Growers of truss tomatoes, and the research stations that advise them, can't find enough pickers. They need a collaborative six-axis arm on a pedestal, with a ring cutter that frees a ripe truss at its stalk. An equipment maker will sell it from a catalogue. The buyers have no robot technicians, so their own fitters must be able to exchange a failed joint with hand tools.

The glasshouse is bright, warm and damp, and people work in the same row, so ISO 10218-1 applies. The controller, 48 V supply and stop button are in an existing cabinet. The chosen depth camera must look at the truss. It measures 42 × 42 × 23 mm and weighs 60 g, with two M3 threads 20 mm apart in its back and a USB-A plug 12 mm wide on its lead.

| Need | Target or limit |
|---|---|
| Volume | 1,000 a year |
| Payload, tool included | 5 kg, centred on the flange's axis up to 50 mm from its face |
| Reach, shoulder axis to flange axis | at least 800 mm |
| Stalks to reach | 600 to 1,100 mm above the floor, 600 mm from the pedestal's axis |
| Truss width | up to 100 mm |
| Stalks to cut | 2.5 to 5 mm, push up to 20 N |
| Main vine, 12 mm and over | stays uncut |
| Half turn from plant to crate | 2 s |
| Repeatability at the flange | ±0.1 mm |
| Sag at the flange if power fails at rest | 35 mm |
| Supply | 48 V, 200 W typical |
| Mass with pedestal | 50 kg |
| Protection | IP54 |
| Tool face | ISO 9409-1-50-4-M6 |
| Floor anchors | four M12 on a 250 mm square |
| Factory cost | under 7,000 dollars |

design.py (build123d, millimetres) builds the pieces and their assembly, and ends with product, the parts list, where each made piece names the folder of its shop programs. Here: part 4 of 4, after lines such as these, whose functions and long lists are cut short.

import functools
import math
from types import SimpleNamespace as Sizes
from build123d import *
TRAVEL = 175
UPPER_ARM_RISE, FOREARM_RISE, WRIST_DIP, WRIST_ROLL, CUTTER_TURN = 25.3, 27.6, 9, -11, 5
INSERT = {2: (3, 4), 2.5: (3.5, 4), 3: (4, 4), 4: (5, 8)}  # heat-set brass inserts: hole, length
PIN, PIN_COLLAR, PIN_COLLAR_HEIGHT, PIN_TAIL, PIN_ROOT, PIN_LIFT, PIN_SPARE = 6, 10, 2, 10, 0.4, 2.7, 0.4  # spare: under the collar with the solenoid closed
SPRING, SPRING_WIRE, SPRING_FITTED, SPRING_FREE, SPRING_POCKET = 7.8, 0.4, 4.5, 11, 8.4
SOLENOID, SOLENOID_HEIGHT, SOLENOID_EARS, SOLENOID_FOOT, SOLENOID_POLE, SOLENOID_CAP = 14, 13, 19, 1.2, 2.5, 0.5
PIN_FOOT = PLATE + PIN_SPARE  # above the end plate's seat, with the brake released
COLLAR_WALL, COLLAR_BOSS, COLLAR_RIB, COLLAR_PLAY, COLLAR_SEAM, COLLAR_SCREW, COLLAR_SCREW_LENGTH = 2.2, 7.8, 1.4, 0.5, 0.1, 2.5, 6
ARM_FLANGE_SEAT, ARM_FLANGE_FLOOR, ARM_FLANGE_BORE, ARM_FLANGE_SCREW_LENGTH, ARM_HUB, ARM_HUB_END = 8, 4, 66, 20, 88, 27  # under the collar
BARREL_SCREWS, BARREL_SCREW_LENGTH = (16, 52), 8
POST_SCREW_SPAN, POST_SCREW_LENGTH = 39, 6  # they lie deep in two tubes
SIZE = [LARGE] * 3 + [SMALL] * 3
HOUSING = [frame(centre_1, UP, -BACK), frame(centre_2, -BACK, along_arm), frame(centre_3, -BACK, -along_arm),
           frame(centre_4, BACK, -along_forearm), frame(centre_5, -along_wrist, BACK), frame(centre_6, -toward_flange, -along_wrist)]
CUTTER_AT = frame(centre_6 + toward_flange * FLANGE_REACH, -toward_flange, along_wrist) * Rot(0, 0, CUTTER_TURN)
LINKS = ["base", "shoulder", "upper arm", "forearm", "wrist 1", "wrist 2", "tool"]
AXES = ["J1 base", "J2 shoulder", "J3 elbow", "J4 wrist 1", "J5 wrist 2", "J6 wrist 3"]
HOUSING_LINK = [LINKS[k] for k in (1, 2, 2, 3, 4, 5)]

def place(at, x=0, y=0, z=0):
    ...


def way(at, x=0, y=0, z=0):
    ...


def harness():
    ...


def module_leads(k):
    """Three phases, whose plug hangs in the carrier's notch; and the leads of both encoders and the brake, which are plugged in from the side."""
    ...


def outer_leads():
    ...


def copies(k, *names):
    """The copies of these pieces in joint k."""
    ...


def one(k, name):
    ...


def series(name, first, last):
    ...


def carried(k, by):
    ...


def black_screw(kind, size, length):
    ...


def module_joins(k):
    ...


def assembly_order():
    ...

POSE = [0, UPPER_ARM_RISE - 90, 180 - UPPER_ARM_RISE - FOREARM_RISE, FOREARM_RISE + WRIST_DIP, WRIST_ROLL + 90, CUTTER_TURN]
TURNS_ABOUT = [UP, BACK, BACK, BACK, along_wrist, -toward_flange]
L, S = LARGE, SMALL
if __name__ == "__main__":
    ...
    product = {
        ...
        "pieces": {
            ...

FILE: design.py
            "Blue tie": {"bought": "cable tie 4.5 x 650", "material": "PA6", "finish": "#2a7fe0 plastic", "grams": 3, "flexible": True},
            "Red tie": {"bought": "cable tie 4.5 x 600", "material": "PA6", "finish": "#c8301e plastic", "grams": 3, "flexible": True},
            "Base pin": {"bought": "ISO2338 6x16"}, "Flange pin": {"bought": "ISO2338 6x12"}, "Plate dowel": {"bought": "ISO2338 3x14"}, "Arm dowel": {"bought": "ISO2338 3x10"}, "Forearm dowel": {"bought": "ISO2338 2x10"},
            "Base bolt": {"bought": "ISO4762 M8x30", "finish": "zinc steel"}, "Base washer": {"bought": "ISO7089 M8", "finish": "zinc steel"},
            "Cover screw": {"bought": "ISO10642 M2.5x6"}, "Encoder screw": {"bought": "ISO4026 M3x3"}, "Solenoid screw": {"bought": "ISO4762 M2.5x5"}, "Reader screw": {"bought": "ISO4762 M2x10"}, "Board screw": {"bought": "ISO4762 M3x6"},
            "Position screw": black_screw("ISO4762", 3, 6), "Arm flange screw": black_screw("ISO4762", L.bolt, ARM_FLANGE_SCREW_LENGTH), "Arm screw": black_screw("ISO4762", 3, 12),
            "Collar screw": black_screw("ISO4762", COLLAR_SCREW, COLLAR_SCREW_LENGTH),
            "Forearm ring": {"bought": "snap ring for a bore of 63, 2.3 x 1.5", "material": "spring steel", "finish": "blackened steel", "grams": 5, "flexible": True},
            "Tool ring screw": {"bought": "ISO10642 M2.5x12"}, "Tool board screw": {"bought": "ISO4762 M2.5x6"}, "Adapter screw": black_screw("ISO4762", 6, 18), "Adapter washer": {"bought": "ISO7089 M6"},
            **{f"{name} insert": {"bought": f"INSERT M{size}x{INSERT[size][1]}"} for name, size in (("Body", 4), ("Shank", 3), ("Post", 2.5), ("Blade", 2))},
            "Body screw": {"bought": "ISO4762 M4x10"}, "Barrel screw": black_screw("ISO10642", 3, BARREL_SCREW_LENGTH), "Post screw": black_screw("ISO4762", 2.5, POST_SCREW_LENGTH),
            "Blade screw": {"bought": "ISO4762 M2x5"}, "Camera screw": black_screw("ISO4762", 3, 6),
        },
        "bodies": {
            "base": carried(0, "output"),
            "shoulder": carried(0, "housing") + carried(1, "output") + ["Position screw-1"],
            "upper arm": carried(1, "housing") + carried(2, "housing") + series("Arm flange", 1, 2) + series("Arm flange screw", 1, 20) + series("Arm screw", 1, 12) + series("Arm dowel", 1, 2)
            + series("Collar", 1, 4) + series("Collar screw", 1, 16) + series("Position screw", 2, 3) + ["Upper arm tube-1", "Red tie-1"],
            "forearm": carried(2, "output") + carried(3, "housing") + series("Forearm dowel", 1, 2) + series("Forearm ring", 1, 2) + series("Small band", 4, 5) + series("Small coupling screw", 31, 40)
            + ["Elbow-1", "Forearm tube-1", "Forearm fitting-1", "Position screw-8", "Position screw-4", "Blue tie-1"],
            "wrist 1": carried(3, "output") + carried(4, "housing") + ["Position screw-5"],
            "wrist 2": carried(4, "output") + carried(5, "housing") + ["Position screw-6"],
            "tool": carried(5, "output") + series("Tool ring screw", 1, 12) + series("Tool board screw", 1, 3) + series("Adapter washer", 1, 4) + series("Adapter screw", 1, 4) + series("Shank insert", 1, 4) + series("Barrel screw", 1, 4)
            + [copy for name in ("Body insert", "Body screw", "Blade insert", "Blade screw", "Post insert", "Post screw", "Camera screw") for copy in series(name, 1, 2)]
            + ["Tool ring-1", "Tool shell-1", "Tool board-1", "Tool port-1", "Position screw-9", "Flange pin-1", "Cutter adapter-1", "Cutter body-1", "Cutter ring-1", "Blade-1", "Camera bracket-1", "Camera-1"],
            **{f"rotor {k + 1}": carried(k, "rotor") for k in range(6)},
            **{f"brake star {k + 1}": carried(k, "star") for k in range(6)},
            **{f"brake pin {k + 1}": carried(k, "pin") for k in range(6)},
            **{f"plunger {k + 1}": carried(k, "plunger") for k in range(6)},
        },
        # Every screw that goes into metal is set with thread locker; those that clamp a moulding have a dry nylon patch instead, which doesn't craze it.
        # Flange sealant closes the grease room at the gear's brim and spline, the seal cover and the tube hub,
        # and the wires' room at every coupling, on the unbroken land inside the ring of coupling screws.
        "joins": [
            ["Pedestal column-1", "Pedestal foot-1", "weld"], ["Pedestal top-1", "Pedestal column-1", "weld"],  # MAG fillet welds
            *[join for k in range(6) for join in module_joins(k)],
            *[["Upper arm tube-1", end, "glue"] for end in series("Arm flange", 1, 2)], ["Forearm tube-1", "Elbow-1", "glue"], ["Forearm fitting-1", "Forearm tube-1", "glue"],  # epoxy on etched and primed faces
            *[[clip, piece, "snap"] for clip, spigot in zip(series("Forearm ring", 1, 2), ("Elbow-1", "Forearm fitting-1")) for piece in (spigot, "Forearm tube-1")],
            # The dowels are m6 in H7, drawn at their nominal size
            *[[pin, "Pedestal top-1", "press"] for pin in series("Base pin", 1, 2)], ["Flange pin-1", "Tool shell-1", "press"], *[[pin, "Upper arm tube-1", "press"] for pin in series("Arm dowel", 1, 2)],
            ["Forearm dowel-1", "Elbow-1", "press"], ["Forearm dowel-2", "Forearm fitting-1", "press"],
            ["Small band-4", "Elbow-1", "press"], ["Small band-5", "Forearm fitting-1", "press"],  # stretched on by hand
            # The knurled inserts are melted in
            *[[copy, "Cutter adapter-1", "press"] for copy in series("Body insert", 1, 2)],
            *[[copy, "Cutter ring-1", "press"] for copy in series("Shank insert", 1, 4) + series("Post insert", 1, 2) + series("Blade insert", 1, 2)],
            ["Blue tie-1", "Forearm tube-1", "tie"], ["Red tie-1", "Upper arm tube-1", "tie"],
        ],
        # The ranges are the controller's 175 degrees each way. Folded past 160 degrees the wrist would meet the shoulder, and the controller keeps it off.
        "joints": [
            *[{"name": AXES[k], "type": "hinge", "on": LINKS[k], "moves": LINKS[k + 1], "at": place(HOUSING[k], z=SIZE[k].race_front), "axis": list(TURNS_ABOUT[k]), "range": [round(-TRAVEL - POSE[k], 1), round(TRAVEL - POSE[k], 1)]} for k in range(6)],
            *[{"name": f"motor {k + 1}", "type": "hinge", "on": HOUSING_LINK[k], "moves": f"rotor {k + 1}", "at": place(HOUSING[k]), "axis": list(TURNS_ABOUT[k])} for k in range(6)],
            # A star turns on its rotor only when the brake pin catches it at speed.
            *[{"name": f"clutch {k + 1}", "type": "hinge", "on": f"rotor {k + 1}", "moves": f"brake star {k + 1}", "at": place(HOUSING[k], z=SIZE[k].star), "axis": list(TURNS_ABOUT[k]),
               "holds_by": [copies(k, "clutch washer")[1], one(k, "brake star")]} for k in range(6)],
            *[{"name": f"{name} {k + 1}", "type": "slide", "on": HOUSING_LINK[k], "moves": f"{body} {k + 1}", "at": place(HOUSING[k], 0, -j.pin_radius, z), "axis": way(HOUSING[k], z=1), "range": [low, PIN_LIFT]}
              for k, j in enumerate(SIZE) for name, body, z, low in (("brake", "plunger", j.deck + SOLENOID_POLE, 0), ("pin", "brake pin", j.seat, -PIN_SPARE))],
        ],
        # With current the plunger closes on its pole and holds the pin's collar under the star; without, the spring lifts both until the plunger meets its cap.
        "stops": [{"joint": f"brake {k + 1}", "at": at, "between": [one(k, "Plunger"), one(k, "Solenoid")]} for k in range(6) for at in (0, PIN_LIFT)],
        "followers": [{"joint": f"pin {k + 1}", "between": [one(k, "Brake pin"), one(k, "Plunger")], "toward": 1} for k in range(6)],
        "springs": [{"copy": one(k, "Brake spring"), "from": [HOUSING_LINK[k], place(HOUSING[k], 0, -j.pin_radius, j.seat + PIN_FOOT - SPRING_FITTED)],
                     "to": [f"brake pin {k + 1}", place(HOUSING[k], 0, -j.pin_radius, j.seat + PIN_FOOT)]} for k, j in enumerate(SIZE)],
        # The rotor turns the same way as the circular spline; at J1 and J2 the housing is what moves, so it turns against the joint.
        "couples": [{"follows": f"motor {k + 1}", "drive": AXES[k], "ratio": -j.ratio if k < 2 else j.ratio, "between": [one(k, "wave generator"), one(k, "circular spline")], "unit": True} for k, j in enumerate(SIZE)],
        # Ratings are motor torque x ratio x 0.7, and lie within the gear's mean load and repeated peak.
        "drives": [*[{"joint": AXES[k], "by": [one(k, "stator"), one(k, "magnet ring")], "rated": j.rated, "peak": j.peak, "speed": j.speed, "brake": True} for k, j in enumerate(SIZE)],
                   # A solenoid's ratings are its force at the open end of the stroke, at 90 C and cold.
                   *[{"joint": f"brake {k + 1}", "by": [one(k, "Solenoid"), one(k, "Plunger")], "rated": 1.4, "peak": 2.2, "speed": 90} for k in range(6)]],
        "tools": [{"on": "Tool shell-1", "at": place(CUTTER_AT), "payload_kg": 5}],
        # Rails:
        #   48 V, 20 A peak, from the cabinet's isolated supply, braking resistor and 16 A slow fuse, through the inlet and from board to board:
        #     red and black wire for 200 C, 1.5 mm2 to J3 and 0.75 mm2 beyond. The controller shares the 20 A among the axes; terminals and planes of J1 to J3 pass on all of it.
        #   12 V, 0.9 A, from each drive board's step-down converter, and through its run switch to the gate drivers and the brake's solenoid (0.75 A to pull in, 0.3 A to hold).
        #   3.3 V, 0.2 A, from a second step-down converter on each board: processor, CAN transceiver, current amplifiers and both encoders.
        #   24 V, 0.8 A, from the tool board's converter to the tool port. 5 V, 0.4 A, from the vision computer's USB port to the camera.
        # In each joint: the motor's three phases go to the board's three half bridges (21 A peak on a 23 A plug, 5 A small), the solenoid's twin lead to its
        # low-side switch, and each read head's lead to its own socket. The blue and white CAN pair runs with the power wires.
        # Both encoders are absolute, so a motor takes up its load at power-up before its brake is released.
        # The stop button in the cabinet slows the motors, and then cuts the drives in two ways, neither of which passes through a processor:
        #   the contactor parts the arm from the supply and lays 1 ohm across it. At 42 V that takes 1.7 kW, more than all six motors can return (1.3 kW),
        #     and under 42 V each 12 V converter shuts off;
        #   a second relay shorts the CAN pair. On each board a monoflop holds the run switch on only while bits arrive, and opens it 10 ms after the last.
        # Either way the gate drivers and solenoids lose their supply, and the springs lift all six brake pins.
        "cables": harness() + [lead for k in range(6) for lead in module_leads(k)] + outer_leads(),
        # At each coupling, band and sliding ring are pulled back while the spanner tightens the screws, and the wires are fed through first; the order leaves both out
        "order": assembly_order(),
        # The ring dips under a truss, rises round it, advances until the stalk stands before the slots, turns to saw it, draws back and swings to the crate.
        # In the field the truss drops into a net that is laced round the hoop; this rig has none.
        "show": [
            {"move": {AXES[0]: 12, AXES[1]: 30, AXES[2]: -8, AXES[3]: -31, AXES[4]: 11, AXES[5]: -CUTTER_TURN}, "seconds": 1.2},
            {"move": {AXES[1]: 32, AXES[2]: -30, AXES[3]: -11}, "seconds": 0.9},
            {"move": {AXES[1]: 36, AXES[2]: -31.5, AXES[3]: -13.5, AXES[5]: 10}, "seconds": 0.4},
            {"move": {AXES[5]: -40}, "seconds": 0.5},
            {"move": {AXES[1]: 12, AXES[2]: -8, AXES[3]: -13, AXES[5]: 0}, "seconds": 0.8},
            {"move": {AXES[0]: -165, AXES[1]: 45, AXES[2]: -10, AXES[3]: -44}, "seconds": 1.6},
            {"move": {AXES[4]: -50}, "seconds": 0.6},
        ],
        "stands": False,
        "mounted": ["Pedestal foot-1"],  # by four M12 anchors that belong to the floor
        # The sliding rings are splash guards with a gap of 0.2; behind them the lip seals and the couplings' sealed lands keep water out, as the gaskets do at the caps.
        "spec": {"grams": 42500, "volts": 48, "watts": 200, "ip": 54, "mates": [["Tool shell-1", "PCD 50"]]},
    }
